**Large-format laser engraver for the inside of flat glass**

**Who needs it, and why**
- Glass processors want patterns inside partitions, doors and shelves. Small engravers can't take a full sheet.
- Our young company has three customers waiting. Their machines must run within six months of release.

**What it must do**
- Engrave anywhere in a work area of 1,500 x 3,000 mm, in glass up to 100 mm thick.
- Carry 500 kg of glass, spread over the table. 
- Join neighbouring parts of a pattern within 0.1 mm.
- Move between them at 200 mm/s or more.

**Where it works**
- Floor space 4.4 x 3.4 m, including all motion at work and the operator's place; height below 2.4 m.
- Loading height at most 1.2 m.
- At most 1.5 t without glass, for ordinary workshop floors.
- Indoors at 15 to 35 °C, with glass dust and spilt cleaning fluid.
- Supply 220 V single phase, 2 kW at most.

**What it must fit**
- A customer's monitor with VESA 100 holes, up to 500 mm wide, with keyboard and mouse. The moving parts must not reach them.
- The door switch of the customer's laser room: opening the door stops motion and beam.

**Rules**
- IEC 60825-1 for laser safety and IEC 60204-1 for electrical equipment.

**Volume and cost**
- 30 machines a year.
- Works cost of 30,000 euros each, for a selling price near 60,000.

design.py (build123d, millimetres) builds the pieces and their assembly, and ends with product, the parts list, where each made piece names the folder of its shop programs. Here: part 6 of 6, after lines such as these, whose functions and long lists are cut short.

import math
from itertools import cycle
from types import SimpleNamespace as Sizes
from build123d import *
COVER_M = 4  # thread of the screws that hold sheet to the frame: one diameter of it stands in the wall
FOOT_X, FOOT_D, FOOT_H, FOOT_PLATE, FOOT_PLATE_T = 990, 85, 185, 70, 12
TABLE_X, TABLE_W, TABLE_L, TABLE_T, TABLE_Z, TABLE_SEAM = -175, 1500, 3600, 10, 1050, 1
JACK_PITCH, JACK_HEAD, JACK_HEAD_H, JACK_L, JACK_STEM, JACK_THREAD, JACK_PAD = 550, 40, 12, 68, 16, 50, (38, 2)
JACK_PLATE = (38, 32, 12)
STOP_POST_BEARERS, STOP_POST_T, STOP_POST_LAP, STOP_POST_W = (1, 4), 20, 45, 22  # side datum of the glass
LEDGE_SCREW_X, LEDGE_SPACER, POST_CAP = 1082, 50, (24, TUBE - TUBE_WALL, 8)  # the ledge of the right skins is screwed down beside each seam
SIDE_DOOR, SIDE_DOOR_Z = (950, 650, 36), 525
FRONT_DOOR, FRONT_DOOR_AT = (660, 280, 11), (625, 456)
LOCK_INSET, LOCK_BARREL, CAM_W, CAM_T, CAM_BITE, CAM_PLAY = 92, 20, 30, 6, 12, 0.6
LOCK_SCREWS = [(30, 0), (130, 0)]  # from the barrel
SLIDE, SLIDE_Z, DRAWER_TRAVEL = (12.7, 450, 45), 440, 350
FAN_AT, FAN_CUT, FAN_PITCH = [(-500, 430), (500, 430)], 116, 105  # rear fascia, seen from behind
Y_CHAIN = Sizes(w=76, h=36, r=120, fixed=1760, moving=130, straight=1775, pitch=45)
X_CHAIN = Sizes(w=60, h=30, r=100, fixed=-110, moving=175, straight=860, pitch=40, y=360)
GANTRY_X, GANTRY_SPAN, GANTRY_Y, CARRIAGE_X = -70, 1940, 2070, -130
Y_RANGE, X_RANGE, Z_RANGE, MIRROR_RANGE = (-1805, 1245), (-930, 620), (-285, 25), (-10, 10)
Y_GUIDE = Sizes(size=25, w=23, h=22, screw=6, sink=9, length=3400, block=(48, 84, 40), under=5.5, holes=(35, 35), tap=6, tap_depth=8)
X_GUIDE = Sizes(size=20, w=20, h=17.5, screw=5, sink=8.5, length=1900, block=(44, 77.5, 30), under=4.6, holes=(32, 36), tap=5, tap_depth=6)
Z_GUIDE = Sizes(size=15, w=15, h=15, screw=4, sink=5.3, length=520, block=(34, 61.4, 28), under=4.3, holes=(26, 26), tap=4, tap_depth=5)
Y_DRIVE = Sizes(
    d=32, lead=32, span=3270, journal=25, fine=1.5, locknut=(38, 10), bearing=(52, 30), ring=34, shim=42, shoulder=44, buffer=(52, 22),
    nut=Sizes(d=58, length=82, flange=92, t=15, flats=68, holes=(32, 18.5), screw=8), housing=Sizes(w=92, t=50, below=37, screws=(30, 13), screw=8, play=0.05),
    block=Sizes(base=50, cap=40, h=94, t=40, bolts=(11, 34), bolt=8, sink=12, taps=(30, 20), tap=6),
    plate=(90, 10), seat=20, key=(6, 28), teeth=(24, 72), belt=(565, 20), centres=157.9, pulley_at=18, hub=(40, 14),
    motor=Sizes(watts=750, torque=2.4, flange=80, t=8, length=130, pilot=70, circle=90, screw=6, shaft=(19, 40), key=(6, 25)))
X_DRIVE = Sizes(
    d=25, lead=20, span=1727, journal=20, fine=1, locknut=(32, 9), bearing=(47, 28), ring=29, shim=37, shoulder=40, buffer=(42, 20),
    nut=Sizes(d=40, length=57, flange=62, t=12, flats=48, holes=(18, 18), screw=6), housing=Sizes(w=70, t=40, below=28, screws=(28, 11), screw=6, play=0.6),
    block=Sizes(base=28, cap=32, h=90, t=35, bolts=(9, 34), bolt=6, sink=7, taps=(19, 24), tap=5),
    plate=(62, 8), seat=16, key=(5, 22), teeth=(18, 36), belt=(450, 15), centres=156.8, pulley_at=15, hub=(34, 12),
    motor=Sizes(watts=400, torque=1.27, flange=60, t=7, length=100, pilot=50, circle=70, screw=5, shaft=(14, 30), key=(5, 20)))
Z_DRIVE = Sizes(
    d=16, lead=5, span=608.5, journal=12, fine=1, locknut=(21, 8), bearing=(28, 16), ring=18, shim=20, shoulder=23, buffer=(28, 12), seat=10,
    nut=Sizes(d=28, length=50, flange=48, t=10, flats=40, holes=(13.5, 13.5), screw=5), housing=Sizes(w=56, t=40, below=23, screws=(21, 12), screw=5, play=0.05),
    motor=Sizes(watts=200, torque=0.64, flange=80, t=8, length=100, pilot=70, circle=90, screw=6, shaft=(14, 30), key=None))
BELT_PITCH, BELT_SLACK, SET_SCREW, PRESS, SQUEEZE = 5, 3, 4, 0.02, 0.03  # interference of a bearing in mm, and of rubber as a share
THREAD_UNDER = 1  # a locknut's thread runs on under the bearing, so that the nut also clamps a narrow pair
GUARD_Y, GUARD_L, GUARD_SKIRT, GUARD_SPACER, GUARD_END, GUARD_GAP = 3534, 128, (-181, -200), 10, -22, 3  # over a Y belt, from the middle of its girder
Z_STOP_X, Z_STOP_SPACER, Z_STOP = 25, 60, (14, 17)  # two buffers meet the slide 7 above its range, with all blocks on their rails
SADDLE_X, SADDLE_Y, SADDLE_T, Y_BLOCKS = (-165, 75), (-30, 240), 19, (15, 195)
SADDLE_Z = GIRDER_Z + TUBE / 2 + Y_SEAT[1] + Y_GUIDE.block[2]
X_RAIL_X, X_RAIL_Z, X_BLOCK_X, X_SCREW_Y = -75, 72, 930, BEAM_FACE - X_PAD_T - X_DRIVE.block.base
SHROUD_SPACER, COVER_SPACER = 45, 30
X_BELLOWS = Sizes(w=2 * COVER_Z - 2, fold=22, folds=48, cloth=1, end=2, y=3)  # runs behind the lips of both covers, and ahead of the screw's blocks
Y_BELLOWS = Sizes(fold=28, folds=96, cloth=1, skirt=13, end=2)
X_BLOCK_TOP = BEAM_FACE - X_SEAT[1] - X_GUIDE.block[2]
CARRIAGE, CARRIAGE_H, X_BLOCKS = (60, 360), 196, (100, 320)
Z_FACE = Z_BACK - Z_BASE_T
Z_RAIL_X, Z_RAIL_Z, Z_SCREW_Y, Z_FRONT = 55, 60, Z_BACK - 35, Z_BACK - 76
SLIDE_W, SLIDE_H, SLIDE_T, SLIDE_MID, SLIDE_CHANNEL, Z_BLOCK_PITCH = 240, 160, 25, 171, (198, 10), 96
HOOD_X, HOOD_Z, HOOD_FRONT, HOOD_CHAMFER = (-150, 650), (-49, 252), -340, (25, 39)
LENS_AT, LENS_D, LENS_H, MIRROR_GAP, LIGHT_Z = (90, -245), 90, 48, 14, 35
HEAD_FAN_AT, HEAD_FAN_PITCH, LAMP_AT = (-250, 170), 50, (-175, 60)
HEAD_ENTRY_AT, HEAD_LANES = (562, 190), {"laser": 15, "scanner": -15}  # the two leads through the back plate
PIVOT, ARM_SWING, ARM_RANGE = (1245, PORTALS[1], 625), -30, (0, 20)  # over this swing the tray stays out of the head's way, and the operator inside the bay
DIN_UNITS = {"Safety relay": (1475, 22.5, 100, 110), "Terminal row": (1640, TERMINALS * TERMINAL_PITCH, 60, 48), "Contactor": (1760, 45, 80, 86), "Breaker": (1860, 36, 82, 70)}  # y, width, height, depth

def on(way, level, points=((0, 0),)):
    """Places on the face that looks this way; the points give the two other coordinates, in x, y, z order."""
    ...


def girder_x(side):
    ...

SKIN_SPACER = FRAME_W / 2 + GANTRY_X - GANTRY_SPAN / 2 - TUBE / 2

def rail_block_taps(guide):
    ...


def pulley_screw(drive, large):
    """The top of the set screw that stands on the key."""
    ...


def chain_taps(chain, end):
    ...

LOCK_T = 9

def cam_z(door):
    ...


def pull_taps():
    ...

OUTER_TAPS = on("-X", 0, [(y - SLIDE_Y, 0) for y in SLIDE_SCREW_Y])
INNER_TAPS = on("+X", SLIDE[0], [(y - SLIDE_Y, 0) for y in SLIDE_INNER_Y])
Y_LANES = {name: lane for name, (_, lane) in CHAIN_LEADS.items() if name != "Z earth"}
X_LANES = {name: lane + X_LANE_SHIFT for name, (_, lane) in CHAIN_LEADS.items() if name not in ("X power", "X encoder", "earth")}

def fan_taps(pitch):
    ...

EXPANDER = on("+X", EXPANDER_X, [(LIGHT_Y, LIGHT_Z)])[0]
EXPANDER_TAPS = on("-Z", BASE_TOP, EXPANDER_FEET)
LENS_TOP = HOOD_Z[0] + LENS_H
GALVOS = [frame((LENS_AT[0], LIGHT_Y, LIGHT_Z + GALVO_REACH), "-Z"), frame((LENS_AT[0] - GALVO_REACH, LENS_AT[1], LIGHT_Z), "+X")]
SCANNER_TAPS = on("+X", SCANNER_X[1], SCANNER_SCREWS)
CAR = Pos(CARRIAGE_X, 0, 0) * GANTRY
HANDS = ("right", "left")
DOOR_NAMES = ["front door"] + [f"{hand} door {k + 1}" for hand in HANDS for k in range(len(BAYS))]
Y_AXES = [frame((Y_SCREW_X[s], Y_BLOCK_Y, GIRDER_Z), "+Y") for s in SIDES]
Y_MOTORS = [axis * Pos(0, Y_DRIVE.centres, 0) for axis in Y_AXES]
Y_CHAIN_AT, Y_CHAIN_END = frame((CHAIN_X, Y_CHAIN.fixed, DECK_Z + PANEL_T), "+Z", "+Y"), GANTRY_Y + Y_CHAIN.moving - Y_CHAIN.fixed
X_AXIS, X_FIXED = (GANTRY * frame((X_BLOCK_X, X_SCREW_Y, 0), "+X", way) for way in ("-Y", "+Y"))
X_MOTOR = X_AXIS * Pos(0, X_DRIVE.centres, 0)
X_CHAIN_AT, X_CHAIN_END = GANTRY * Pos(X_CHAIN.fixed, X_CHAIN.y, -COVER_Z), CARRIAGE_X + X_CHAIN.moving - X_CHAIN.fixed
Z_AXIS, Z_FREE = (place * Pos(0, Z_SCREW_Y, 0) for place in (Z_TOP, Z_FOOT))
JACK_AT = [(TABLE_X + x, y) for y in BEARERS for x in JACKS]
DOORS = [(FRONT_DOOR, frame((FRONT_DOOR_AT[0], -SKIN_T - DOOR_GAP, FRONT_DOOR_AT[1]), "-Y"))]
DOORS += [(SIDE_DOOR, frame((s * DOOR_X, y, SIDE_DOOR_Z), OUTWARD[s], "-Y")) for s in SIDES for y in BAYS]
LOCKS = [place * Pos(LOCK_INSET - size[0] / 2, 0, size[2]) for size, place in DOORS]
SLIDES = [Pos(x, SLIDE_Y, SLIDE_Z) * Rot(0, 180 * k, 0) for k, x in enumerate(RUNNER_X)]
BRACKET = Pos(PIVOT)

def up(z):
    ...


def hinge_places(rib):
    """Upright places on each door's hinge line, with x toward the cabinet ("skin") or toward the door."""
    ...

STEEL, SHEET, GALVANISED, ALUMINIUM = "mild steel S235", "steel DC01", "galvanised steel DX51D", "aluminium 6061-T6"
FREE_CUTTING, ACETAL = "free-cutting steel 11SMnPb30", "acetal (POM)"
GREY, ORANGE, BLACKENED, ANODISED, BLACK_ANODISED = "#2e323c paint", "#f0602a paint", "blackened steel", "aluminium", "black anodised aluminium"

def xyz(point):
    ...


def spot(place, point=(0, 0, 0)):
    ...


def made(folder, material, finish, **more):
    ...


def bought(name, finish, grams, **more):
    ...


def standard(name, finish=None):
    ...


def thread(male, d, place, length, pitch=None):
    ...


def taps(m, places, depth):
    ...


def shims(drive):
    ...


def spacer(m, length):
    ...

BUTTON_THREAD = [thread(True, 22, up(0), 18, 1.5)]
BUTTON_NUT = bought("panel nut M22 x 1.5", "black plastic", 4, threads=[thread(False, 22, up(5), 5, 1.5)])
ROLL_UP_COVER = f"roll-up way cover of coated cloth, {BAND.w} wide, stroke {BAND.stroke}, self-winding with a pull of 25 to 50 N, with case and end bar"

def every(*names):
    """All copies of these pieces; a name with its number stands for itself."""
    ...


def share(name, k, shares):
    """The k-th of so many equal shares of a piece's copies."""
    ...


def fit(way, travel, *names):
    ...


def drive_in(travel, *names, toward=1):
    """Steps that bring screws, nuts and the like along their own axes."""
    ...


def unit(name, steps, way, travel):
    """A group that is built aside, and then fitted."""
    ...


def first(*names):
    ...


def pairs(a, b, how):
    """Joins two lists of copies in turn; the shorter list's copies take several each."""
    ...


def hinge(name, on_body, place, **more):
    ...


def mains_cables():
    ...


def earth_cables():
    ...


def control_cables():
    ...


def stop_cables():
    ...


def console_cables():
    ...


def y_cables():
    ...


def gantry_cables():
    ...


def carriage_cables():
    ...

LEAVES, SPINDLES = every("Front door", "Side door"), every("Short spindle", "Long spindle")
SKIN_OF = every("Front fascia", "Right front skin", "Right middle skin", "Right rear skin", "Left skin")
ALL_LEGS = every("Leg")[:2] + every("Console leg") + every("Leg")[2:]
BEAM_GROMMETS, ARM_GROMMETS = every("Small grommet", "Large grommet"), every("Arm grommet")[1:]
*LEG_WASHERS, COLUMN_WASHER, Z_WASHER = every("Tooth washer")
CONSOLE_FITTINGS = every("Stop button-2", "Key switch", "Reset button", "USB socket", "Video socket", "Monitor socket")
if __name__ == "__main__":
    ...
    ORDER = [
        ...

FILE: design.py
        *drive_in(120, "Pivot pin"), *drive_in(40, "Pivot washer"), *drive_in(40, "Pivot nut", "Friction screw"),
        *unit("tray", [first("Tray"), fit("-Z", 30, "Tray rim"), fit("+Z", 25, "Tray stud")], "+Z", 120), *drive_in(55, *CONSOLE_FITTINGS), *drive_in(45, "Console nut"), *drive_in(20, "Tray nut")]

    BODIES = {
        "frame": ["Sill-1"],
        "gantry": every("Y rail block", "Y ball nut", "Y nut housing", "Y nut screw", "Right saddle", "Left saddle", "Y block screw", "Y housing screw", "Column foot", "Column", "Column head",
                        "Beam pad", "Beam", "X rail seat", "X bearing pad", "X tail pad", "Column bolt", "Beam bolt", "Column dowel", "Beam dowel", "X rail", "X rail screw", "X bearing block", "X shims", "X bearing outer", "X bearing bolt",
                        "X cap screw", "X tail block", "X tail bolt", "X tail outer", "X motor", "X motor plate", "X motor screw", "X motor nut", "X belt", "X sensor", "X sensor screw", "Shroud spacer",
                        "Right shroud", "Left shroud", "Right liner", "Left liner", "Vent cowl", "Shroud screw", "Liner screw", "Cover spacer", "Top cover", "Bottom cover", "Cover screw", "Junction box",
                        "Junction nut", "Junction screw", "Left bellows", "Right bellows", "Rear cover bar", "X chain", "Y chain end", "Chain bracket", "Chain bracket screw", *BEAM_GROMMETS, every("Bonding screw")[-1],
                        COLUMN_WASHER, "Y entry-2", *share("Rear cover screw", 1, 2), *share("Y chain screw", 1, 2), *share("X chain screw", 0, 2)),
        "carriage": every("X rail block", "X ball nut", "X nut housing", "X nut screw", "X flag", "X flag screw", "Carriage", "X block screw", "X housing screw", "Neck", "Offset plate", "Neck bolt", "Neck dowel",
                          "Z base", "Z base bolt", "Z base dowel", "Z rail", "Z rail screw", "Z stop spacer", "Z stop", "Chain arm", "X entry", "Head entry-1", Z_WASHER,
                          "Z shims", "Z bearing outer", "Z top plate", "Z foot plate", "Z end screw", "Z tail outer", "Z tail cap", "Z tail screw", "Motor mount", "Mount screw", "Z motor", "Z motor screw", "Z sensor", "Z sensor screw", "Z cover",
                          "Z side strip", "Z cover screw", "Cable duct", "Duct screw", "Sensor splitter", "Splitter screw", "Z earth screw", "X chain end", *share("X chain screw", 1, 2)),
        "head": every("Z rail block", "Z ball nut", "Z nut housing", "Z nut screw", "Z flag", "Z flag screw", "Z slide", "Z block screw", "Z housing screw", "Head back", "Head bolt", "Optical base", "Scanner bracket", "Base screw",
                      "Right head end", "Left head end", "Head end screw", "Hood", "Hood screw", "Laser", "Laser screw", "Expander mount", "Beam expander", "Scan head", "Galvo motor", "Galvo driver", "Scanner screw",
                      "Scanner pin", "Lens barrel", "Lens glass", "Head fan", "Head fan screw", "Emission lamp", "Lamp nut", "Head entry-2"),
        "mirror 1": ["Galvo mirror-1"], "mirror 2": ["Galvo mirror-2"],
        **{f"{hand} Y screw": [f"{name}-{k + 1}" for name in ("Y screw", "Y screw key", "Y screw pulley", "Y screw set screw")]
           + [f"{name}-{k + end}" for name in ("Y bearing inner", "Y locknut", "Y buffer") for end in (1, 3)] for k, hand in enumerate(HANDS)},
        **{f"{hand} Y motor": [f"{name}-{k + 1}" for name in ("Y rotor", "Y motor key", "Y motor pulley", "Y motor set screw")] for k, hand in enumerate(HANDS)},
        "X screw": every("X screw", "X screw key", "X screw pulley", "X screw set screw", "X bearing inner", "X locknut", "X buffer", "X tail inner"),
        "X motor": every("X rotor", "X motor key", "X motor pulley", "X motor set screw"),
        "Z screw": every("Z screw", "Z bearing inner", "Z locknut", "Z buffer", "Z tail inner", "Coupling", "Z rotor"),
        "console": every("Knuckle", "Bush", "Friction screw", "Arm root", "Arm strut", "Arm post", "Tray flange", "Tray", "Tray rim", "Tray stud", "Tray nut", *CONSOLE_FITTINGS, "Console nut", *ARM_GROMMETS),
        "drawer": every("Drawer", "Drawer front", "Pull", "Pull screw", "Inner slide", "Drawer screw"),
        **{name: [LEAVES[k], *(f"{piece}-{k + 1}" for piece in ("Lock", "Door tab", "Earth stud", "Lug washer", "Stud nut")), *share("Hinge socket", k, 7), *share("Lock screw", k, 7)] for k, name in enumerate(DOOR_NAMES)},
        **{name + " lock": [SPINDLES[k], f"Lock cam-{k + 1}", f"Cam washer-{k + 1}", f"Cam screw-{k + 1}"] for k, name in enumerate(DOOR_NAMES)}}

    JOINS = [
        # MIG fillet welds of the frame, the gantry and the console
        *pairs("Foot plate", "Sill", "weld"), *pairs(ALL_LEGS, "Sill", "weld"), *pairs(ALL_LEGS, "Cross member", "weld"), *pairs("Skin post", "Cross member", "weld"), *pairs("Post cap", "Skin post", "weld"),
        *pairs("Stringer", every("Sill")[:-1], "weld"), *pairs("Stringer", every("Sill")[1:], "weld"),
        *[[long, cross, "weld"] for long in every("Right girder", "Left girder", "Table beam") for cross in every("Cross member")],
        *[[bearer, beam, "weld"] for bearer in every("Bearer") for beam in every("Table beam")],
        *pairs("Jack plate", "Bearer", "weld"), *pairs("Y rail seat", every("Right girder", "Left girder"), "weld"), *pairs("Bearing pad", every("Right girder", "Left girder") * 2, "weld"),
        *pairs("Column", "Column foot", "weld"), *pairs("Column", "Column head", "weld"), *pairs("Beam pad", "Beam", "weld"), *pairs(every("X rail seat", "X bearing pad", "X tail pad"), "Beam", "weld"),
        *pairs("Stop post", [f"Bearer-{k + 1}" for k in STOP_POST_BEARERS], "weld"),
        *pairs("Stub", "Wall plate", "weld"), *pairs("Lug", "Stub", "weld"), *pairs("Lug", "Wall plate", "weld"),
        *pairs(every("Knuckle", "Arm root", "Arm strut", "Arm post"), every("Arm root", "Arm strut", "Arm post", "Tray flange"), "weld"),
        # TIG stitch welds on sheet; the drawer's front, the door tabs and the chain arm are spot welded
        *pairs("Hinge pin", SKIN_OF, "weld"), *pairs("Hinge socket", LEAVES, "weld"), *pairs("Vent cowl", "Right shroud", "weld"), *pairs("Tray rim", "Tray", "weld"), *pairs("Drawer front", "Drawer", "weld"),
        *pairs("Door tab", LEAVES, "weld"), *pairs("Chain arm", "Cable duct", "weld"),
        # the dowels are m6 in holes reamed H7, and the tail bearings sit on k5 journals: both are drawn line to line
        *pairs("Column dowel", every("Right saddle", "Left saddle"), "press"), *pairs("Beam dowel", "Beam pad", "press"), *pairs("Neck dowel", "Neck", "press"), *pairs("Z base dowel", "Offset plate", "press"), *pairs("Scanner pin", "Scanner bracket", "press"),
        *pairs("Bush", "Knuckle", "press"), *pairs("Tray stud", "Tray", "press"), *pairs("Shelf nut", "Shelf", "press"), *pairs("Junction nut", "Top cover", "press"), *pairs("Bracket nut", "Panel bracket", "press"),
        *pairs("Earth stud", LEAVES, "press"), *pairs("Fascia stud", "Rear fascia", "press"), *pairs(every("Panel nut", "Board spacer"), "Electrical panel", "press"),
        *pairs("Y buffer", every("Y screw") * 2, "press"), *pairs("X buffer", "X screw", "press"), *pairs("Z buffer", "Z screw", "press"),
        *pairs(every("X tail inner", "Z tail inner"), every("X screw", "Z screw"), "press"),
        *pairs(every("Leg grommet", "Arm grommet"), every("Console leg", "Wall plate", "Stub", "Arm root", "Arm post"), "press"),
        *pairs(BEAM_GROMMETS, "Beam", "press"), *pairs(every("Y entry", "X entry", "Head entry"), every("Middle trough", "Right liner", "Cable duct", "Cable duct", "Head back"), "press"),
        *pairs("Jack pad", "Table jack", "glue"), *[[f"Table plate-{1 + (x < TABLE_X)}", pad, "rests"] for (x, _), pad in zip(JACK_AT, every("Jack pad"))],
        *pairs("Coupling", every("Z screw", "Z rotor"), "clamp"), *pairs(every(*DIN_UNITS), "DIN rail", "snap"),
        *pairs(every("Y chain", "X chain"), every("Y chain end", "X chain end"), "snap"),
        *pairs("Rear cover band", "Rear cover case", "linked"), *pairs("Rear cover band", "Rear cover bar", "crimp"),
        # the bellows' end frames are held by hook-and-loop tape, and peel off for service
        *pairs("Front bellows", "Front fascia", "glue"), *pairs("Front bellows", every("Right saddle", "Left saddle"), "glue"), *pairs("Front bellows", "Y nut housing", "glue"),
        *pairs(every("Left bellows", "Right bellows"), every("Left shroud", "Right shroud"), "glue"), *pairs(every("Left bellows", "Right bellows"), "Carriage", "glue")]

    JOINTS = [
        {"name": "Y", "type": "slide", "on": "frame", "moves": "gantry", "at": [girder_x(1), GANTRY_Y + Y_BLOCKS[0], SADDLE_Z - 25], "axis": [0, 1, 0], "range": Y_RANGE},
        {"name": "X", "type": "slide", "on": "gantry", "moves": "carriage", "at": spot(CAR, (X_BLOCKS[0], X_BLOCK_TOP + 20, X_RAIL_Z)), "axis": [1, 0, 0], "range": X_RANGE},
        {"name": "Z", "type": "slide", "on": "carriage", "moves": "head", "at": spot(CAR, (Z_RAIL_X, Z_FACE - 10, SLIDE_MID)), "axis": [0, 0, 1], "range": Z_RANGE},
        *[hinge(f"mirror {k + 1}", "head", CAR * place, range=MIRROR_RANGE) for k, place in enumerate(GALVOS)],
        *[hinge(f"{hand} Y screw", "frame", Y_AXES[k]) for k, hand in enumerate(HANDS)], *[hinge(f"{hand} Y motor", "frame", Y_MOTORS[k]) for k, hand in enumerate(HANDS)],
        hinge("X screw", "gantry", X_AXIS), hinge("X motor", "gantry", X_MOTOR), hinge("Z screw", "carriage", Z_AXIS),
        hinge("console", "frame", BRACKET, range=ARM_RANGE, holds_by=["Friction screw-1", "Pivot pin-1"]),
        {"name": "drawer", "type": "slide", "on": "frame", "moves": "drawer", "at": spot(SLIDES[0], (6, 200, 0)), "axis": [0, -1, 0], "range": [0, DRAWER_TRAVEL], "holds_by": ["Outer slide-1", "Inner slide-1"]},
        # every cam unlocks upward, so that its weight keeps it shut
        *[{**hinge(name + " lock", name, LOCKS[k], range=[0, 90], holds_by=[f"Lock-{k + 1}", SPINDLES[k]]), "axis": xyz(Plane(LOCKS[k]).z_dir * -Plane(LOCKS[k]).y_dir.Z)} for k, name in enumerate(DOOR_NAMES)],
        *[{**hinge(name, "frame", hinge_places("skin")[2 * k], range=[0, {0: 180, 2: 108}.get(k, 117)], lifts_off=True, holds_by="hand", after={name + " lock": 90}),
           "axis": xyz(Plane(DOORS[k][1]).y_dir)} for k, name in enumerate(DOOR_NAMES)]]

    def thrust(drive, motors=1):
        """Newtons at the nut from the motor's rated torque, with 85% left after belt and screw."""
        ratio = drive.teeth[1] / drive.teeth[0] if drive is not Z_DRIVE else 1
        return round(motors * drive.motor.torque * ratio * 0.85 * 2 * math.pi / (drive.lead / 1000), -1)

    product = {
        "name": "Large-format subsurface glass engraver",
        "yearly": 30,
        "pieces": {
        "Sill": made("sill", STEEL, GREY),
        "Stringer": made("stringer", STEEL, GREY),
        "Leg": made("leg", STEEL, GREY),
        "Console leg": made("console_leg", STEEL, GREY),
        "Skin post": made("skin_post", STEEL, GREY),
        "Post cap": made("post_cap", STEEL, GREY),
        "Cross member": made("cross_member", STEEL, GREY),
        "Right girder": made("right_girder", STEEL, GREY),
        "Left girder": made("left_girder", STEEL, GREY),
        "Table beam": made("table_beam", STEEL, GREY),
        "Bearer": made("bearer", STEEL, GREY),
        "Foot plate": made("foot_plate", STEEL, GREY),
        "Jack plate": made("jack_plate", STEEL, GREY, threads=taps(JACK_STEM, [up(JACK_PLATE[2])], JACK_PLATE[2])),
        "Stop post": made("stop_post", STEEL, GREY),
        "Y rail seat": made("y_rail_seat", STEEL, GREY),
        "Bearing pad": made("bearing_pad", STEEL, GREY),
        "Foot": bought("levelling foot M20, pad 85", "zinc steel", 750, threads=[thread(True, 20, up(FOOT_H), FOOT_H - 45)]),
        "Foot nut": standard("ISO4032 M20"),
        "Y rail": bought(f"linear guide HGH{Y_GUIDE.size}CA on a rail of {Y_GUIDE.length}", "steel", 10900),
        "Y rail block": bought(f"linear guide HGH{Y_GUIDE.size}CA on a rail of {Y_GUIDE.length}", "steel", 510, threads=taps(Y_GUIDE.tap, rail_block_taps(Y_GUIDE), Y_GUIDE.tap_depth + 1)),
        "Y rail screw": standard("ISO4762 M6x25"),
        "Y screw": bought("ball screw 3232, ends machined, with its nut", "steel", 19500, threads=[thread(True, Y_DRIVE.journal, up(Y_DRIVE.locknut[1] + 2), Y_DRIVE.locknut[1] + 2 + THREAD_UNDER, Y_DRIVE.fine), thread(True, Y_DRIVE.journal, up(THREAD_UNDER - Y_DRIVE.span), 14 + THREAD_UNDER, Y_DRIVE.fine)]),
        "Y ball nut": bought("ball screw 3232, ends machined, with its nut", "steel", 1300),
        "Y nut housing": made("y_nut_housing", STEEL, BLACKENED),
        "Y shims": shims(Y_DRIVE),
        "Y bearing inner": bought("angular contact bearing pair 7205 DB", "steel", 90),
        "Y bearing outer": bought("angular contact bearing pair 7205 DB", "steel", 170),
        "Y locknut": bought(f"bearing locknut M{Y_DRIVE.journal} x {Y_DRIVE.fine} with locking screw", BLACKENED, 40, threads=[thread(False, Y_DRIVE.journal, up(Y_DRIVE.locknut[1]), Y_DRIVE.locknut[1], Y_DRIVE.fine)]),
        "Y buffer": bought(f"polyurethane buffer ring, bore {Y_DRIVE.d}", "black rubber", 35, material="rubber"),
        "Y nut screw": standard("ISO4762 M8x30"),
        "Y bearing block": made("y_bearing_block", ALUMINIUM, ANODISED),
        "Y tail block": made("y_tail_block", ALUMINIUM, ANODISED),
        "Y bearing bolt": standard("ISO4762 M8x90"),
        "Bearing cap": made("bearing_cap", ALUMINIUM, ANODISED),
        "Y cap screw": standard("ISO4762 M6x20"),
        "Y motor": bought(f"AC servo motor 220 V {Y_DRIVE.motor.watts} W with 17 bit encoder", "black paint", 2000),
        "Y rotor": bought(f"AC servo motor 220 V {Y_DRIVE.motor.watts} W with 17 bit encoder", "steel", 800),
        "Y motor plate": made("y_motor_plate", ALUMINIUM, ANODISED),
        "Y motor screw": standard("ISO4762 M6x25"),
        "Y motor nut": standard("ISO7040 M6"),
        "Y screw key": bought(f"parallel key DIN 6885 A {Y_DRIVE.key[0]} x {Y_DRIVE.key[1]}", "steel", 6),
        "Y screw pulley": bought(f"timing pulley HTD 5M, {Y_DRIVE.teeth[1]} teeth", "aluminium", 650, threads=taps(SET_SCREW, [pulley_screw(Y_DRIVE, True)], SET_SCREW)),
        "Y screw set screw": standard("ISO4026 M4x4"),
        "Y motor key": bought(f"parallel key DIN 6885 A {Y_DRIVE.motor.key[0]} x {Y_DRIVE.motor.key[1]}", "steel", 6),
        "Y motor pulley": bought(f"timing pulley HTD 5M, {Y_DRIVE.teeth[0]} teeth", "aluminium", 70, threads=taps(SET_SCREW, [pulley_screw(Y_DRIVE, False)], SET_SCREW)),
        "Y motor set screw": standard("ISO4026 M4x4"),
        "Y belt": bought(f"timing belt HTD {Y_DRIVE.belt[0]}-5M-{Y_DRIVE.belt[1]}", "black rubber", 40, material="rubber"),
        "Guard spacer": spacer(5, GUARD_SPACER),
        "Belt guard": made("belt_guard", GALVANISED, "zinc steel"),
        "Left belt guard": made("left_belt_guard", GALVANISED, "zinc steel"),
        "Guard screw": standard("ISO7380 M5x8"),
        "Y sensor": bought("inductive proximity sensor 24 V, flush, normally closed, 4 mm", "#e0b020 plastic", 25),
        "Y sensor screw": standard("ISO4762 M3x20"),
        "Right saddle": made("right_saddle", STEEL, BLACKENED),
        "Left saddle": made("left_saddle", STEEL, BLACKENED),
        "Y block screw": standard("ISO4762 M6x20"),
        "Y housing screw": standard("ISO4762 M8x25"),
        "Column foot": made("column_foot", STEEL, GREY),
        "Column": made("column", STEEL, GREY),
        "Column head": made("column_head", STEEL, GREY),
        "Beam pad": made("beam_pad", STEEL, GREY),
        "Beam": made("beam", STEEL, GREY),
        "X rail seat": made("x_rail_seat", STEEL, GREY),
        "X bearing pad": made("x_bearing_pad", STEEL, GREY),
        "X tail pad": made("x_tail_pad", STEEL, GREY),
        "Column bolt": standard("ISO4762 M10x30"),
        "Beam bolt": standard("ISO4762 M12x30"),
        "Column dowel": standard("ISO2338 8x30"),
        "Beam dowel": standard("ISO2338 8x30"),
        "X rail": bought(f"linear guide HGH{X_GUIDE.size}CA on a rail of {X_GUIDE.length}", "steel", 4200),
        "X rail block": bought(f"linear guide HGH{X_GUIDE.size}CA on a rail of {X_GUIDE.length}", "steel", 300, threads=taps(X_GUIDE.tap, rail_block_taps(X_GUIDE), X_GUIDE.tap_depth + 1)),
        "X rail screw": standard("ISO4762 M5x20"),
        "X screw": bought("ball screw 2520, ends machined, with its nut", "steel", 6300, threads=[thread(True, X_DRIVE.journal, up(X_DRIVE.locknut[1] + 2), X_DRIVE.locknut[1] + 2 + THREAD_UNDER, X_DRIVE.fine)]),
        "X ball nut": bought("ball screw 2520, ends machined, with its nut", "steel", 480),
        "X nut housing": made("x_nut_housing", STEEL, BLACKENED),
        "X shims": shims(X_DRIVE),
        "X bearing inner": bought("angular contact bearing pair 7204 DB", "steel", 70),
        "X bearing outer": bought("angular contact bearing pair 7204 DB", "steel", 140),
        "X locknut": bought(f"bearing locknut M{X_DRIVE.journal} x {X_DRIVE.fine} with locking screw", BLACKENED, 30, threads=[thread(False, X_DRIVE.journal, up(X_DRIVE.locknut[1]), X_DRIVE.locknut[1], X_DRIVE.fine)]),
        "X buffer": bought(f"polyurethane buffer ring, bore {X_DRIVE.d}", "black rubber", 20, material="rubber"),
        "X nut screw": standard("ISO4762 M6x20"),
        "X bearing block": made("x_bearing_block", ALUMINIUM, ANODISED),
        "X bearing bolt": standard("ISO4762 M6x65"),
        "X cap screw": standard("ISO4762 M5x16"),
        "X tail block": made("x_tail_block", ALUMINIUM, ANODISED),
        "X tail bolt": standard("ISO4762 M6x60"),
        "X tail inner": standard("BEARING 6004"),
        "X tail outer": standard("BEARING 6004"),
        "X motor": bought(f"AC servo motor 220 V {X_DRIVE.motor.watts} W with 17 bit encoder", "black paint", 900),
        "X rotor": bought(f"AC servo motor 220 V {X_DRIVE.motor.watts} W with 17 bit encoder", "steel", 350),
        "X motor plate": made("x_motor_plate", ALUMINIUM, ANODISED),
        "X motor screw": standard("ISO4762 M5x25"),
        "X motor nut": standard("ISO7040 M5"),
        "X screw key": bought(f"parallel key DIN 6885 A {X_DRIVE.key[0]} x {X_DRIVE.key[1]}", "steel", 3),
        "X screw pulley": bought(f"timing pulley HTD 5M, {X_DRIVE.teeth[1]} teeth", "aluminium", 140, threads=taps(SET_SCREW, [pulley_screw(X_DRIVE, True)], SET_SCREW)),
        "X screw set screw": standard("ISO4026 M4x4"),
        "X motor key": bought(f"parallel key DIN 6885 A {X_DRIVE.motor.key[0]} x {X_DRIVE.motor.key[1]}", "steel", 3),
        "X motor pulley": bought(f"timing pulley HTD 5M, {X_DRIVE.teeth[0]} teeth", "aluminium", 25, threads=taps(SET_SCREW, [pulley_screw(X_DRIVE, False)], SET_SCREW)),
        "X motor set screw": standard("ISO4026 M4x4"),
        "X belt": bought(f"timing belt HTD {X_DRIVE.belt[0]}-5M-{X_DRIVE.belt[1]}", "black rubber", 40, material="rubber"),
        "X sensor": bought("inductive proximity sensor 24 V, flush, normally closed, 4 mm", "#e0b020 plastic", 25),
        "X sensor screw": standard("ISO4762 M3x20"),
        "X flag": made("x_flag", GALVANISED, "zinc steel"),
        "X flag screw": standard("ISO7380 M4x8"),
        "Carriage": made("carriage", ALUMINIUM, BLACK_ANODISED),
        "X block screw": standard("ISO4762 M5x20"),
        "X housing screw": standard("ISO4762 M6x25"),
        "Neck": made("neck", ALUMINIUM, ANODISED),
        "Offset plate": made("offset_plate", ALUMINIUM, BLACK_ANODISED),
        "Neck bolt": standard("ISO4762 M6x60", BLACKENED),
        "Neck dowel": standard("ISO2338 6x60"),
        "Z base": made("z_base", ALUMINIUM, ANODISED),
        "Z base bolt": standard("ISO4762 M6x35"),
        "Z base dowel": standard("ISO2338 6x24"),
        "Z rail": bought(f"linear guide HGH{Z_GUIDE.size}CA on a rail of {Z_GUIDE.length}", "steel", 750),
        "Z rail block": bought(f"linear guide HGH{Z_GUIDE.size}CA on a rail of {Z_GUIDE.length}", "steel", 180, threads=taps(Z_GUIDE.tap, rail_block_taps(Z_GUIDE), Z_GUIDE.tap_depth + 1)),
        "Z rail screw": standard("ISO4762 M4x16"),
        "Z screw": bought("ball screw 1605, ends machined, with its nut", "steel", 900, threads=[thread(True, Z_DRIVE.journal, up(Z_DRIVE.locknut[1] + 2), Z_DRIVE.locknut[1] + 2 + THREAD_UNDER, Z_DRIVE.fine)]),
        "Z ball nut": bought("ball screw 1605, ends machined, with its nut", "steel", 190),
        "Z nut housing": made("z_nut_housing", STEEL, BLACKENED),
        "Z shims": shims(Z_DRIVE),
        "Z bearing inner": bought("angular contact bearing pair 7001 DB", "steel", 15),
        "Z bearing outer": bought("angular contact bearing pair 7001 DB", "steel", 30),
        "Z locknut": bought(f"bearing locknut M{Z_DRIVE.journal} x {Z_DRIVE.fine} with locking screw", BLACKENED, 12, threads=[thread(False, Z_DRIVE.journal, up(Z_DRIVE.locknut[1]), Z_DRIVE.locknut[1], Z_DRIVE.fine)]),
        "Z buffer": bought(f"polyurethane buffer ring, bore {Z_DRIVE.d}", "black rubber", 6, material="rubber"),
        "Z nut screw": standard("ISO4762 M5x20"),
        "Z top plate": made("z_top_plate", ALUMINIUM, ANODISED),
        "Z foot plate": made("z_foot_plate", ALUMINIUM, ANODISED),
        "Z stop spacer": spacer(5, Z_STOP_SPACER),
        "Z stop": bought(f"polyurethane buffer {Z_STOP[0]} x {Z_STOP[1]} with M5 stud", "black rubber", 5, threads=[thread(True, 5, up(0), 7)]),
        "Z end screw": standard("ISO4762 M6x25"),
        "Z tail inner": standard("BEARING 6000"),
        "Z tail outer": standard("BEARING 6000"),
        "Z tail cap": made("z_tail_cap", GALVANISED, "zinc steel"),
        "Z tail screw": standard("ISO7380 M4x8"),
        "Motor mount": made("motor_mount", ALUMINIUM, ANODISED),
        "Mount screw": standard("ISO4762 M5x20"),
        "Coupling": bought("disc coupling 10 / 14 with clamp hubs", "aluminium", 60),
        "Z motor": bought(f"AC servo motor 220 V {Z_DRIVE.motor.watts} W with 17 bit encoder and 24 V spring-applied brake", "black paint", 1500),
        "Z rotor": bought(f"AC servo motor 220 V {Z_DRIVE.motor.watts} W with 17 bit encoder and 24 V spring-applied brake", "steel", 450),
        "Z motor screw": standard("ISO4762 M6x20"),
        "Z sensor": bought("inductive proximity sensor 24 V, flush, normally closed, 4 mm", "#e0b020 plastic", 25),
        "Z sensor screw": standard("ISO4762 M3x20"),
        "Z slide": made("z_slide", ALUMINIUM, BLACK_ANODISED),
        "Z block screw": standard("ISO4762 M4x12"),
        "Z flag": made("z_flag", STEEL, BLACKENED),
        "Z flag screw": standard("ISO4762 M4x16"),
        "Z housing screw": standard("ISO4762 M5x16"),
        "Z cover": made("z_cover", "aluminium 5052-H32", ANODISED),
        "Z side strip": made("z_side_strip", SHEET, "black paint"),
        "Z cover screw": standard("ISO7380 M4x8"),
        "Cable duct": made("cable_duct", SHEET, ORANGE),
        "Chain arm": made("chain_arm", SHEET, ORANGE),
        "Duct screw": standard("ISO4762 M5x10"),
        "Sensor splitter": bought("sensor splitter, 3 x M8", "black plastic", 60),
        "Splitter screw": standard("ISO7380 M4x8"),
        "Z earth screw": standard("ISO4762 M4x6"),
        "Head back": made("head_back", ALUMINIUM, ANODISED),
        "Head bolt": standard("ISO4762 M6x25"),
        "Optical base": made("optical_base", ALUMINIUM, BLACK_ANODISED),
        "Scanner bracket": made("scanner_bracket", ALUMINIUM, BLACK_ANODISED),
        "Base screw": standard("ISO4762 M5x16"),
        "Right head end": made("right_head_end", ALUMINIUM, ANODISED),
        "Left head end": made("left_head_end", ALUMINIUM, ANODISED),
        "Head end screw": standard("ISO7380 M5x16"),
        "Hood": made("hood", SHEET, ORANGE),
        "Hood screw": standard("ISO7380 M4x8"),
        "Laser": bought("diode-pumped Q-switched laser head 532 nm 3 W, air cooled", "aluminium", 6500),
        "Laser screw": standard("ISO4762 M6x20"),
        "Expander mount": bought("four-axis mount for a beam expander, with locking screws", BLACK_ANODISED, 350, threads=taps(5, EXPANDER_TAPS, 12) + [thread(False, 22, EXPANDER, 12, 0.75)]),
        "Beam expander": bought("beam expander 532 nm, 6 x", BLACK_ANODISED, 140, threads=[thread(True, 22, up(0), 10, 0.75)]),
        "Scan head": bought("galvanometer scan head 532 nm, aperture 10, with two servo motors", "#2f9fd0 paint", 1300, threads=taps(5, SCANNER_TAPS, 11) + [thread(False, 85, on("-Z", LENS_TOP, [LENS_AT])[0], 9, 1)]),
        "Galvo motor": bought("galvanometer scan head 532 nm, aperture 10, with two servo motors", "steel", 90),
        "Galvo mirror": bought("galvanometer scan head 532 nm, aperture 10, with two servo motors", "chrome", 10),
        "Galvo driver": bought("galvanometer scan head 532 nm, aperture 10, with two servo motors", "green plastic", 50),
        "Scanner screw": standard("ISO4762 M5x25"),
        "Scanner pin": standard("ISO2338 4x20"),
        "Lens barrel": bought("f-theta lens 532 nm, f 160, with window", BLACK_ANODISED, 220, threads=[thread(True, 85, up(LENS_H + 8), 8, 1)]),
        "Lens glass": bought("f-theta lens 532 nm, f 160, with window", "clear", 300, material="glass"),
        "Head fan": bought("fan 60 mm 24 V 2 W", "black plastic", 60, threads=taps(4, fan_taps(HEAD_FAN_PITCH), 12)),
        "Head fan screw": standard("ISO7380 M4x16"),
        "Emission lamp": bought("indicator lamp 22 mm 24 V 0.5 W", "white plastic", 30, threads=BUTTON_THREAD),
        "Lamp nut": BUTTON_NUT,
        "Shroud spacer": spacer(5, SHROUD_SPACER),
        "Right shroud": made("right_shroud", SHEET, ORANGE),
        "Left shroud": made("left_shroud", SHEET, ORANGE),
        "Right liner": made("right_liner", SHEET, ORANGE),
        "Left liner": made("left_liner", SHEET, ORANGE),
        "Vent cowl": made("vent_cowl", SHEET, ORANGE),
        "Shroud screw": standard("ISO7380 M5x8"),
        "Liner screw": standard("ISO7380 M5x8"),
        "Cover spacer": spacer(5, COVER_SPACER),
        "Top cover": made("top_cover", SHEET, ORANGE),
        "Bottom cover": made("bottom_cover", SHEET, ORANGE),
        "Cover screw": standard("ISO7380 M5x8"),
        "Junction box": bought("junction box with terminals", "light grey plastic", 150),
        "Junction nut": standard("CLINCH M4"),
        "Junction screw": standard("ISO7380 M4x8"),
        "Front bellows": bought(f"pleated way cover of coated cloth, {Y_BELLOWS.folds} folds of {Y_BELLOWS.fold} with PVC stiffeners", "#2c3038 plastic", 1900, material="fabric"),
        "Rear cover case": bought(ROLL_UP_COVER, "black paint", 1400),
        "Rear cover band": bought(ROLL_UP_COVER, "#2c3038 plastic", 280, material="fabric"),
        "Rear cover bar": bought(ROLL_UP_COVER, BLACK_ANODISED, 50),
        "Rear cover screw": standard("ISO7380 M4x10"),
        "Left bellows": bought(f"flat pleated way cover of coated cloth, {X_BELLOWS.folds} folds of {X_BELLOWS.fold}", "black rubber", 300, material="fabric"),
        "Right bellows": bought(f"flat pleated way cover of coated cloth, {X_BELLOWS.folds} folds of {X_BELLOWS.fold}", "black rubber", 300, material="fabric"),
        "Y chain": bought(f"cable drag chain of pinned links with snap-open crossbars, {Y_CHAIN.w} x {Y_CHAIN.h}, R {Y_CHAIN.r}, with threaded inserts", "black plastic", 1300, material="PA6", flexible=True, threads=taps(5, chain_taps(Y_CHAIN, Y_CHAIN_END)[:2], 6)),
        "Y chain end": bought(f"end bracket for a drag chain {Y_CHAIN.w} wide, with tie comb and threaded inserts", "black plastic", 22, material="PA6", threads=taps(5, chain_taps(Y_CHAIN, Y_CHAIN_END)[2:], 6)),
        "X chain": bought(f"cable drag chain of pinned links with snap-open crossbars, {X_CHAIN.w} x {X_CHAIN.h}, R {X_CHAIN.r}, with threaded inserts", "black plastic", 550, material="PA6", flexible=True, threads=taps(5, chain_taps(X_CHAIN, X_CHAIN_END)[:2], 6)),
        "X chain end": bought(f"end bracket for a drag chain {X_CHAIN.w} wide, with tie comb and threaded inserts", "black plastic", 22, material="PA6", threads=taps(5, chain_taps(X_CHAIN, X_CHAIN_END)[2:], 6)),
        "Y chain screw": standard("ISO7380 M5x8"),
        "X chain screw": standard("ISO7380 M5x8"),
        "Chain bracket": made("chain_bracket", SHEET, GREY),
        "Chain bracket screw": standard("ISO4762 M6x16"),
        "Trough": made("trough", SHEET, GREY),
        "Middle trough": made("middle_trough", SHEET, GREY),
        "Trough wall": made("trough_wall", SHEET, GREY),
        "Trough screw": standard("ISO7380 M4x8"),
        "Gutter": made("gutter", GALVANISED, "zinc steel"),
        "Drip tray": made("drip_tray", GALVANISED, "zinc steel"),
        "Roof screw": standard("ISO7380 M4x6"),
        "Y entry": bought(f"split rubber cable entry with strain relief, for {len(Y_LANES)} leads", "black rubber", 48, material="rubber"),
        "X entry": bought(f"split rubber cable entry with strain relief, for {len(X_LANES)} leads", "black rubber", 50, material="rubber"),
        "Head entry": bought(f"split rubber cable entry with strain relief, for {len(HEAD_LANES)} leads", "black rubber", 53, material="rubber"),
        "Table jack": made("table_jack", FREE_CUTTING, "zinc steel", threads=[thread(True, JACK_STEM, up(JACK_THREAD - JACK_L), JACK_THREAD)]),
        "Jack pad": bought(f"self-adhesive rubber pad {JACK_PAD[0]} x {JACK_PAD[1]}", "black rubber", 3, material="rubber"),
        "Jack nut": standard("ISO4032 M16"),
        "Table plate": bought(f"toughened smoked float glass {TABLE_T} thick, cut to size, drilled and edge-polished", "#5d646e glass", 67400, material="glass"),
        "Edge stop": made("edge_stop", ACETAL, "dark grey plastic"),
        "Limiter": bought("steel compression limiter for M6", "zinc steel", 1.4),
        "Edge stop screw": standard("ISO4762 M6x30"),
        "Side stop screw": standard("ISO4762 M6x16"),
        "Glass washer": bought("large nylon washer for M6", "black plastic", 0.7, material="PA6"),
        "Stop washer": bought("large washer DIN 9021 for M6", "zinc steel", 2.8),
        "Stop nut": standard("ISO7040 M6"),
        "Electrical panel": made("electrical_panel", GALVANISED, "zinc steel"),
        "Panel bracket": made("panel_bracket", GALVANISED, "zinc steel"),
        "Bracket nut": standard("CLINCH M4"),
        "Bracket screw": standard("ISO7380 M4x10"),

        "Panel screw": standard("ISO4762 M4x8"),
        "Y servo drive": bought("AC servo drive 220 V 750 W, 5 A, 15 A peak", "light grey plastic", 1400),
        "X servo drive": bought("AC servo drive 220 V 400 W, 2.8 A, 8.4 A peak", "light grey plastic", 1100),
        "Z servo drive": bought("AC servo drive 220 V 200 W, 1.6 A, 4.8 A peak", "light grey plastic", 1100),
        "Control supply": bought("enclosed power supply 220 V to 24 V 6.5 A", "aluminium", 480),
        "Scanner supply": bought("enclosed power supply 220 V to +-15 V 3 A", "aluminium", 480),
        "Mains filter": bought("mains filter 250 V 16 A", "steel", 350),
        "DIN rail": bought("top-hat rail EN 60715, 35 x 7.5", "zinc steel", 150),
        "Breaker": bought("circuit breaker, two poles, C16", "white plastic", 230),
        "Contactor": bought("contactor 25 A with 24 V coil and mirror contact", "dark grey plastic", 420),
        "Safety relay": bought("two-channel safety relay 24 V with monitored reset and four contacts", "#e0b020 plastic", 200),
        "Terminal row": bought("row of rail terminals 4 mm2 with earth terminals", "light grey plastic", 180),
        "Wiring duct": bought("slotted wiring duct 60 x 60", "light grey plastic", 450, material="PVC"),
        "Panel nut": standard("CLINCH M4"),
        "Device screw": standard("ISO7380 M4x8"),
        "Earth screw": standard("ISO4762 M5x10"),
        "Earth nut": standard("ISO4032 M5"),
        "Board spacer": standard("STANDOFF M3x12"),
        "Interface board": made("interface_board", "FR4", "green plastic"),
        "Board screw": standard("ISO4762 M3x6"),
        "Shelf": made("shelf", GALVANISED, "zinc steel"),
        "Cable tray": made("cable_tray", GALVANISED, "zinc steel"),
        "Shelf screw": standard("ISO7380 M4x8"),
        "Shelf nut": standard("CLINCH M5"),
        "Laser controller": bought("laser controller 220 V 350 W with diode, Q-switch and temperature drivers", "light grey paint", 12000),
        "Computer": bought("industrial PC 220 V 250 W with motion and scan card and fused 12 V outlet", "black paint", 11000),
        "Rack screw": standard("ISO7380 M5x8"),
        "Small grommet": bought("rubber sleeve grommet for a hole of 12", "black rubber", 1.3, material="rubber"),
        "Leg grommet": bought("rubber sleeve grommet for a hole of 28, 16 long", "black rubber", 4.5, material="rubber"),
        "Arm grommet": bought("rubber sleeve grommet for a hole of 28, 5 long", "black rubber", 1.8, material="rubber"),
        "Large grommet": bought("rubber sleeve grommet for a hole of 24", "black rubber", 4, material="rubber"),
        "Floor pan": made("floor_pan", GALVANISED, "zinc steel"),
        "Floor screw": standard("ISO7380 M4x6"),
        "Front fascia": made("front_fascia", SHEET, GREY),
        "Rear fascia": made("rear_fascia", SHEET, GREY),
        "Fascia screw": standard("ISO7380 M4x8", BLACKENED),
        "Cabinet fan": bought("fan 120 mm 24 V 6 W", "black plastic", 250, threads=taps(4, fan_taps(FAN_PITCH), 12)),
        "Fan filter": bought("fan filter grille 120 mm", "black plastic", 70),
        "Fan screw": standard("ISO7380 M4x20"),
        "Mains gland": bought("cable gland M22 with strain relief", "black plastic", 20, threads=BUTTON_THREAD),
        "Mains plug": bought("mains plug 250 V 16 A with earth pin", "black plastic", 55),
        "Interlock socket": bought("panel socket 22 mm, 4 poles", "chrome", 35, threads=BUTTON_THREAD),
        "Isolator": bought("isolator switch, two poles, 250 V 20 A", "red plastic", 90, threads=BUTTON_THREAD),
        "Stop button": bought("emergency stop button 22 mm, two closed contacts", "red plastic", 70, threads=BUTTON_THREAD),
        "Fitting nut": BUTTON_NUT,
        "Right front skin": made("right_front_skin", SHEET, GREY),
        "Right middle skin": made("right_middle_skin", SHEET, GREY),
        "Right rear skin": made("right_rear_skin", SHEET, GREY),
        "Left skin": made("left_skin", SHEET, GREY),
        "Skin spacer": spacer(COVER_M, SKIN_SPACER),
        "Skin screw": standard("ISO7380 M4x8", BLACKENED),
        "Ledge spacer": spacer(COVER_M, LEDGE_SPACER),
        "Ledge screw": standard("ISO7380 M4x8", BLACKENED),
        "Earth stud": standard("STUD M5x12", ORANGE),
        "Fascia stud": standard("STUD M5x12", GREY),
        "Lug washer": standard("ISO7089 M5"),
        "Stud nut": standard("ISO7040 M5"),
        "Tooth washer": bought("serrated lock washer DIN 6798 A for M4", "zinc steel", 0.2),
        "Bonding screw": standard("ISO4762 M4x6"),
        "Hinge pin": bought("weld-on lift-off hinge 12 x 100, pin half", GREY, 54, material=STEEL),
        "Hinge socket": bought("weld-on lift-off hinge 12 x 100, socket half", ORANGE, 45, material=STEEL),
        "Front door": made("front_door", SHEET, ORANGE),
        "Side door": made("side_door", SHEET, ORANGE),
        "Door tab": made("door_tab", SHEET, ORANGE),
        "Lock": bought("quarter-turn cabinet lock with grip plate", "#e4e6ea paint", 220, threads=taps(4, on("-Z", 0, LOCK_SCREWS), LOCK_T - 1)),
        "Short spindle": bought("quarter-turn cabinet lock with grip plate", "chrome", 25, threads=taps(5, on("-Z", cam_z(FRONT_DOOR) - CAM_T + 0.2), 12)),
        "Long spindle": bought("quarter-turn cabinet lock with grip plate", "chrome", 45, threads=taps(5, on("-Z", cam_z(SIDE_DOOR) - CAM_T + 0.2), 12)),
        "Lock screw": standard("ISO7380 M4x8"),
        "Lock cam": made("lock_cam", STEEL, "zinc steel"),
        "Cam washer": bought("large washer DIN 9021 for M5", "zinc steel", 1.5),
        "Cam screw": standard("ISO7380 M5x10"),
        "Drawer runner": made("drawer_runner", GALVANISED, "zinc steel"),
        "Runner screw": standard("ISO7380 M4x8"),
        "Outer slide": bought("ball-bearing drawer slide 45 x 450, part extension, with hold-in detent", "zinc steel", 300, threads=taps(4, OUTER_TAPS, 3)),
        "Inner slide": bought("ball-bearing drawer slide 45 x 450, part extension, with hold-in detent", "zinc steel", 250, threads=taps(4, INNER_TAPS, SLIDE[0] - 6)),
        "Slide screw": standard("ISO7380 M4x6"),
        "Drawer screw": standard("ISO7380 M4x6"),
        "Drawer": made("drawer", SHEET, ORANGE),
        "Drawer front": made("drawer_front", SHEET, ORANGE),
        "Pull": bought("recessed pull 180 x 50 with key lock and brass inserts", "#e4e6ea plastic", 70, threads=taps(4, pull_taps(), 7)),
        "Pull screw": standard("ISO7380 M4x8"),
        "Wall plate": made("wall_plate", STEEL, "black paint"),
        "Stub": made("stub", STEEL, "black paint"),
        "Lug": made("lug", STEEL, "black paint"),
        "Wall bolt": standard("ISO4762 M6x20", BLACKENED),
        "Knuckle": made("knuckle", STEEL, "black paint"),
        "Bush": bought("flanged bronze bush 20 x 24 x 15, flange 30 x 2.5", "bronze", 28, material="phosphor bronze"),
        "Pivot pin": made("pivot_pin", FREE_CUTTING, BLACKENED),
        "Pivot washer": standard("ISO7089 M16", BLACKENED),
        "Pivot nut": standard("ISO7040 M16", BLACKENED),
        "Friction screw": standard("ISO4026 M8x20"),
        "Arm root": made("arm_root", STEEL, "black paint"),
        "Arm strut": made("arm_strut", STEEL, "black paint"),
        "Arm post": made("arm_post", STEEL, "black paint"),
        "Tray flange": made("tray_flange", STEEL, "black paint"),
        "Tray": made("tray", SHEET, ORANGE),
        "Tray rim": made("tray_rim", SHEET, ORANGE),
        "Tray stud": standard("STUD M5x20", ORANGE),
        "Tray nut": standard("ISO7040 M5"),
        "Key switch": bought("key switch 22 mm, 24 V", "chrome", 70, threads=BUTTON_THREAD),
        "Reset button": bought("push button 22 mm, 24 V, one open contact", "blue plastic", 40, threads=BUTTON_THREAD),
        "USB socket": bought("panel socket 22 mm, USB", "black plastic", 25, threads=BUTTON_THREAD),
        "Video socket": bought("panel socket 22 mm, HDMI", "black plastic", 25, threads=BUTTON_THREAD),
        "Monitor socket": bought("panel socket 22 mm, 12 V 4 A", "black plastic", 25, threads=BUTTON_THREAD),
        "Console nut": BUTTON_NUT,
        },
        "bodies": BODIES,
        "joins": JOINS,
        "joints": JOINTS,
        "stops": [{"joint": "console", "at": end, "between": ["Knuckle-1", "Stub-1"]} for end in ARM_RANGE],
        "couples": [
            *[{"follows": f"{hand} Y screw", "drive": "Y", "ratio": -360 / Y_DRIVE.lead, "between": [f"Y screw-{k + 1}", f"Y ball nut-{k + 1}"], "unit": True} for k, hand in enumerate(HANDS)],
            *[{"follows": f"{hand} Y motor", "drive": f"{hand} Y screw", "between": [f"Y motor pulley-{k + 1}", f"Y screw pulley-{k + 1}"], "belt": f"Y belt-{k + 1}"} for k, hand in enumerate(HANDS)],
            {"follows": "X screw", "drive": "X", "ratio": -360 / X_DRIVE.lead, "between": ["X screw-1", "X ball nut-1"], "unit": True},
            {"follows": "X motor", "drive": "X screw", "between": ["X motor pulley-1", "X screw pulley-1"], "belt": "X belt-1"},
            {"follows": "Z screw", "drive": "Z", "ratio": -360 / Z_DRIVE.lead, "between": ["Z screw-1", "Z ball nut-1"], "unit": True}],
        "drives": [
            {"joint": "Y", "by": ["Y motor-1", "Y rotor-1"], "rated": thrust(Y_DRIVE, 2), "peak": 3 * thrust(Y_DRIVE, 2), "speed": 250},  # the sum of both Y motors, which the controller runs in step
            {"joint": "X", "by": ["X motor-1", "X rotor-1"], "rated": thrust(X_DRIVE), "peak": 3 * thrust(X_DRIVE), "speed": 250},
            {"joint": "Z", "by": ["Z motor-1", "Z rotor-1"], "rated": thrust(Z_DRIVE), "peak": 3 * thrust(Z_DRIVE), "speed": 50, "brake": True},
            *[{"joint": f"mirror {k}", "by": [f"Galvo motor-{k}", f"Galvo mirror-{k}"], "rated": 0.02, "peak": 0.08, "speed": 2000} for k in (1, 2)]],
        "tools": [{"on": "Lens barrel-1", "at": spot(CAR, (*LENS_AT, HOOD_Z[0])), "payload_kg": 0}],  # the head carries only its own optics; the table carries the glass
        "slings": [*[[copy, "frame", "gantry"] for copy in every("Front bellows", "Rear cover band", "Y chain")], *[[copy, "gantry", "carriage"] for copy in every("Left bellows", "Right bellows", "X chain")]],
        # Mains, 220 V 10 A: plug, cord, isolator, C16 breaker and filter feed the terminal row. From there, always live: the 24 V supply and the PC.
        #   Through two contactors in series: four servo drives, the laser controller and the 15 V supply of the mirrors.
        # Earth: the supply, the frame, the rear fascia and the gantry each have a wire to a screw of their own on the panel, and each door a strap to the frame.
        #   From the gantry a wire runs on through the X chain to the Z column. Motors and head are earthed by a core of their cables. The console carries 24 V at most.
        #   Each earth screw bears with a serrated washer on a masked, bare spot; troughs, liners, covers and duct are bonded by their screws on masked seats.
        # Drives: right and left Y (5 A, 15 A peak, 4 x 1.5 mm2), X (2.8 A, 8.4 A peak, 4 x 0.75 mm2) and Z (1.6 A, 4.8 A peak, 4 x 0.5 mm2 and a brake pair).
        #   Each has a power and an encoder cable to its motor, and takes step, direction and enable from the interface board.
        # 24 V, 6.5 A: safety relay with the contactors' coils (0.5 A), and the interface board (1.2 A, fused). The board feeds the two cabinet fans (0.5 A),
        #   the Z brake (0.3 A; it opens only while the safety relay, the PC and the Z drive's own brake output all call for it)
        #   and ten sensors: four of Y on leads of their own, three of X and three of Z by the junction box on the beam.
        #   On the board, leads of unlike pin-out end in plugs of another series or pin count, so that none fits a socket where it would do harm.
        # 5 V, 0.5 A, from the board's step-down module: the drives' inputs (120 mA) and the sensors' optocouplers toward the PC's motion card (5 mA).
        # +-15 V, 3 A: through the PC's scan card and the scanner cable to both mirror drivers.
        # The laser controller feeds diode, Q-switch, cooling, head fan and emission lamp by the laser cable; the PC gates it.
        # Both stop buttons, the key switch and the room's door socket lie in the safety relay's two loops: it drops both contactors, sets the brake and tells the PC by the board's stop input.
        #   It pulls in again only when the console's reset button is pressed and let go, in a loop through the mirror contacts of both contactors.
        # Console: video, USB and 12 V (3 A) run from the PC to three sockets on the tray's rim, for the user's monitor, keyboard and mouse.
        "cables": mains_cables() + earth_cables() + control_cables() + stop_cables() + console_cables() + y_cables() + gantry_cables() + carriage_cables(),
        "order": ORDER,
        "show": [
            {"move": {"Y": -900, "X": -450}, "seconds": 1.3}, {"move": {"Z": -275}, "seconds": 0.7}, {"light": True, "seconds": 0.1},
            {"move": {"mirror 1": 10, "mirror 2": -10}, "seconds": 0.3}, {"move": {"mirror 1": -10, "mirror 2": 10}, "seconds": 0.3}, {"move": {"X": 450, "Z": -265}, "seconds": 1.2},
            {"move": {"mirror 1": 10, "mirror 2": -10}, "seconds": 0.3}, {"move": {"Y": 700, "mirror 1": 0, "mirror 2": 0}, "seconds": 1.4}, {"move": {"Y": 0, "X": 0, "Z": 0}, "seconds": 1}],
        "carries": [{"on": every("Table plate"), "newtons": 4900}],
        "tolerances": {"together": [["Right saddle", "Column foot"], ["Left saddle", "Column foot"], ["Column head", "Beam pad"]]},
        "spec": {"grams": 1180000, "size": [None, None, 2100], "volts": 220, "watts": 2000, "mates": [["Tray-1", "VESA 100"]]}}
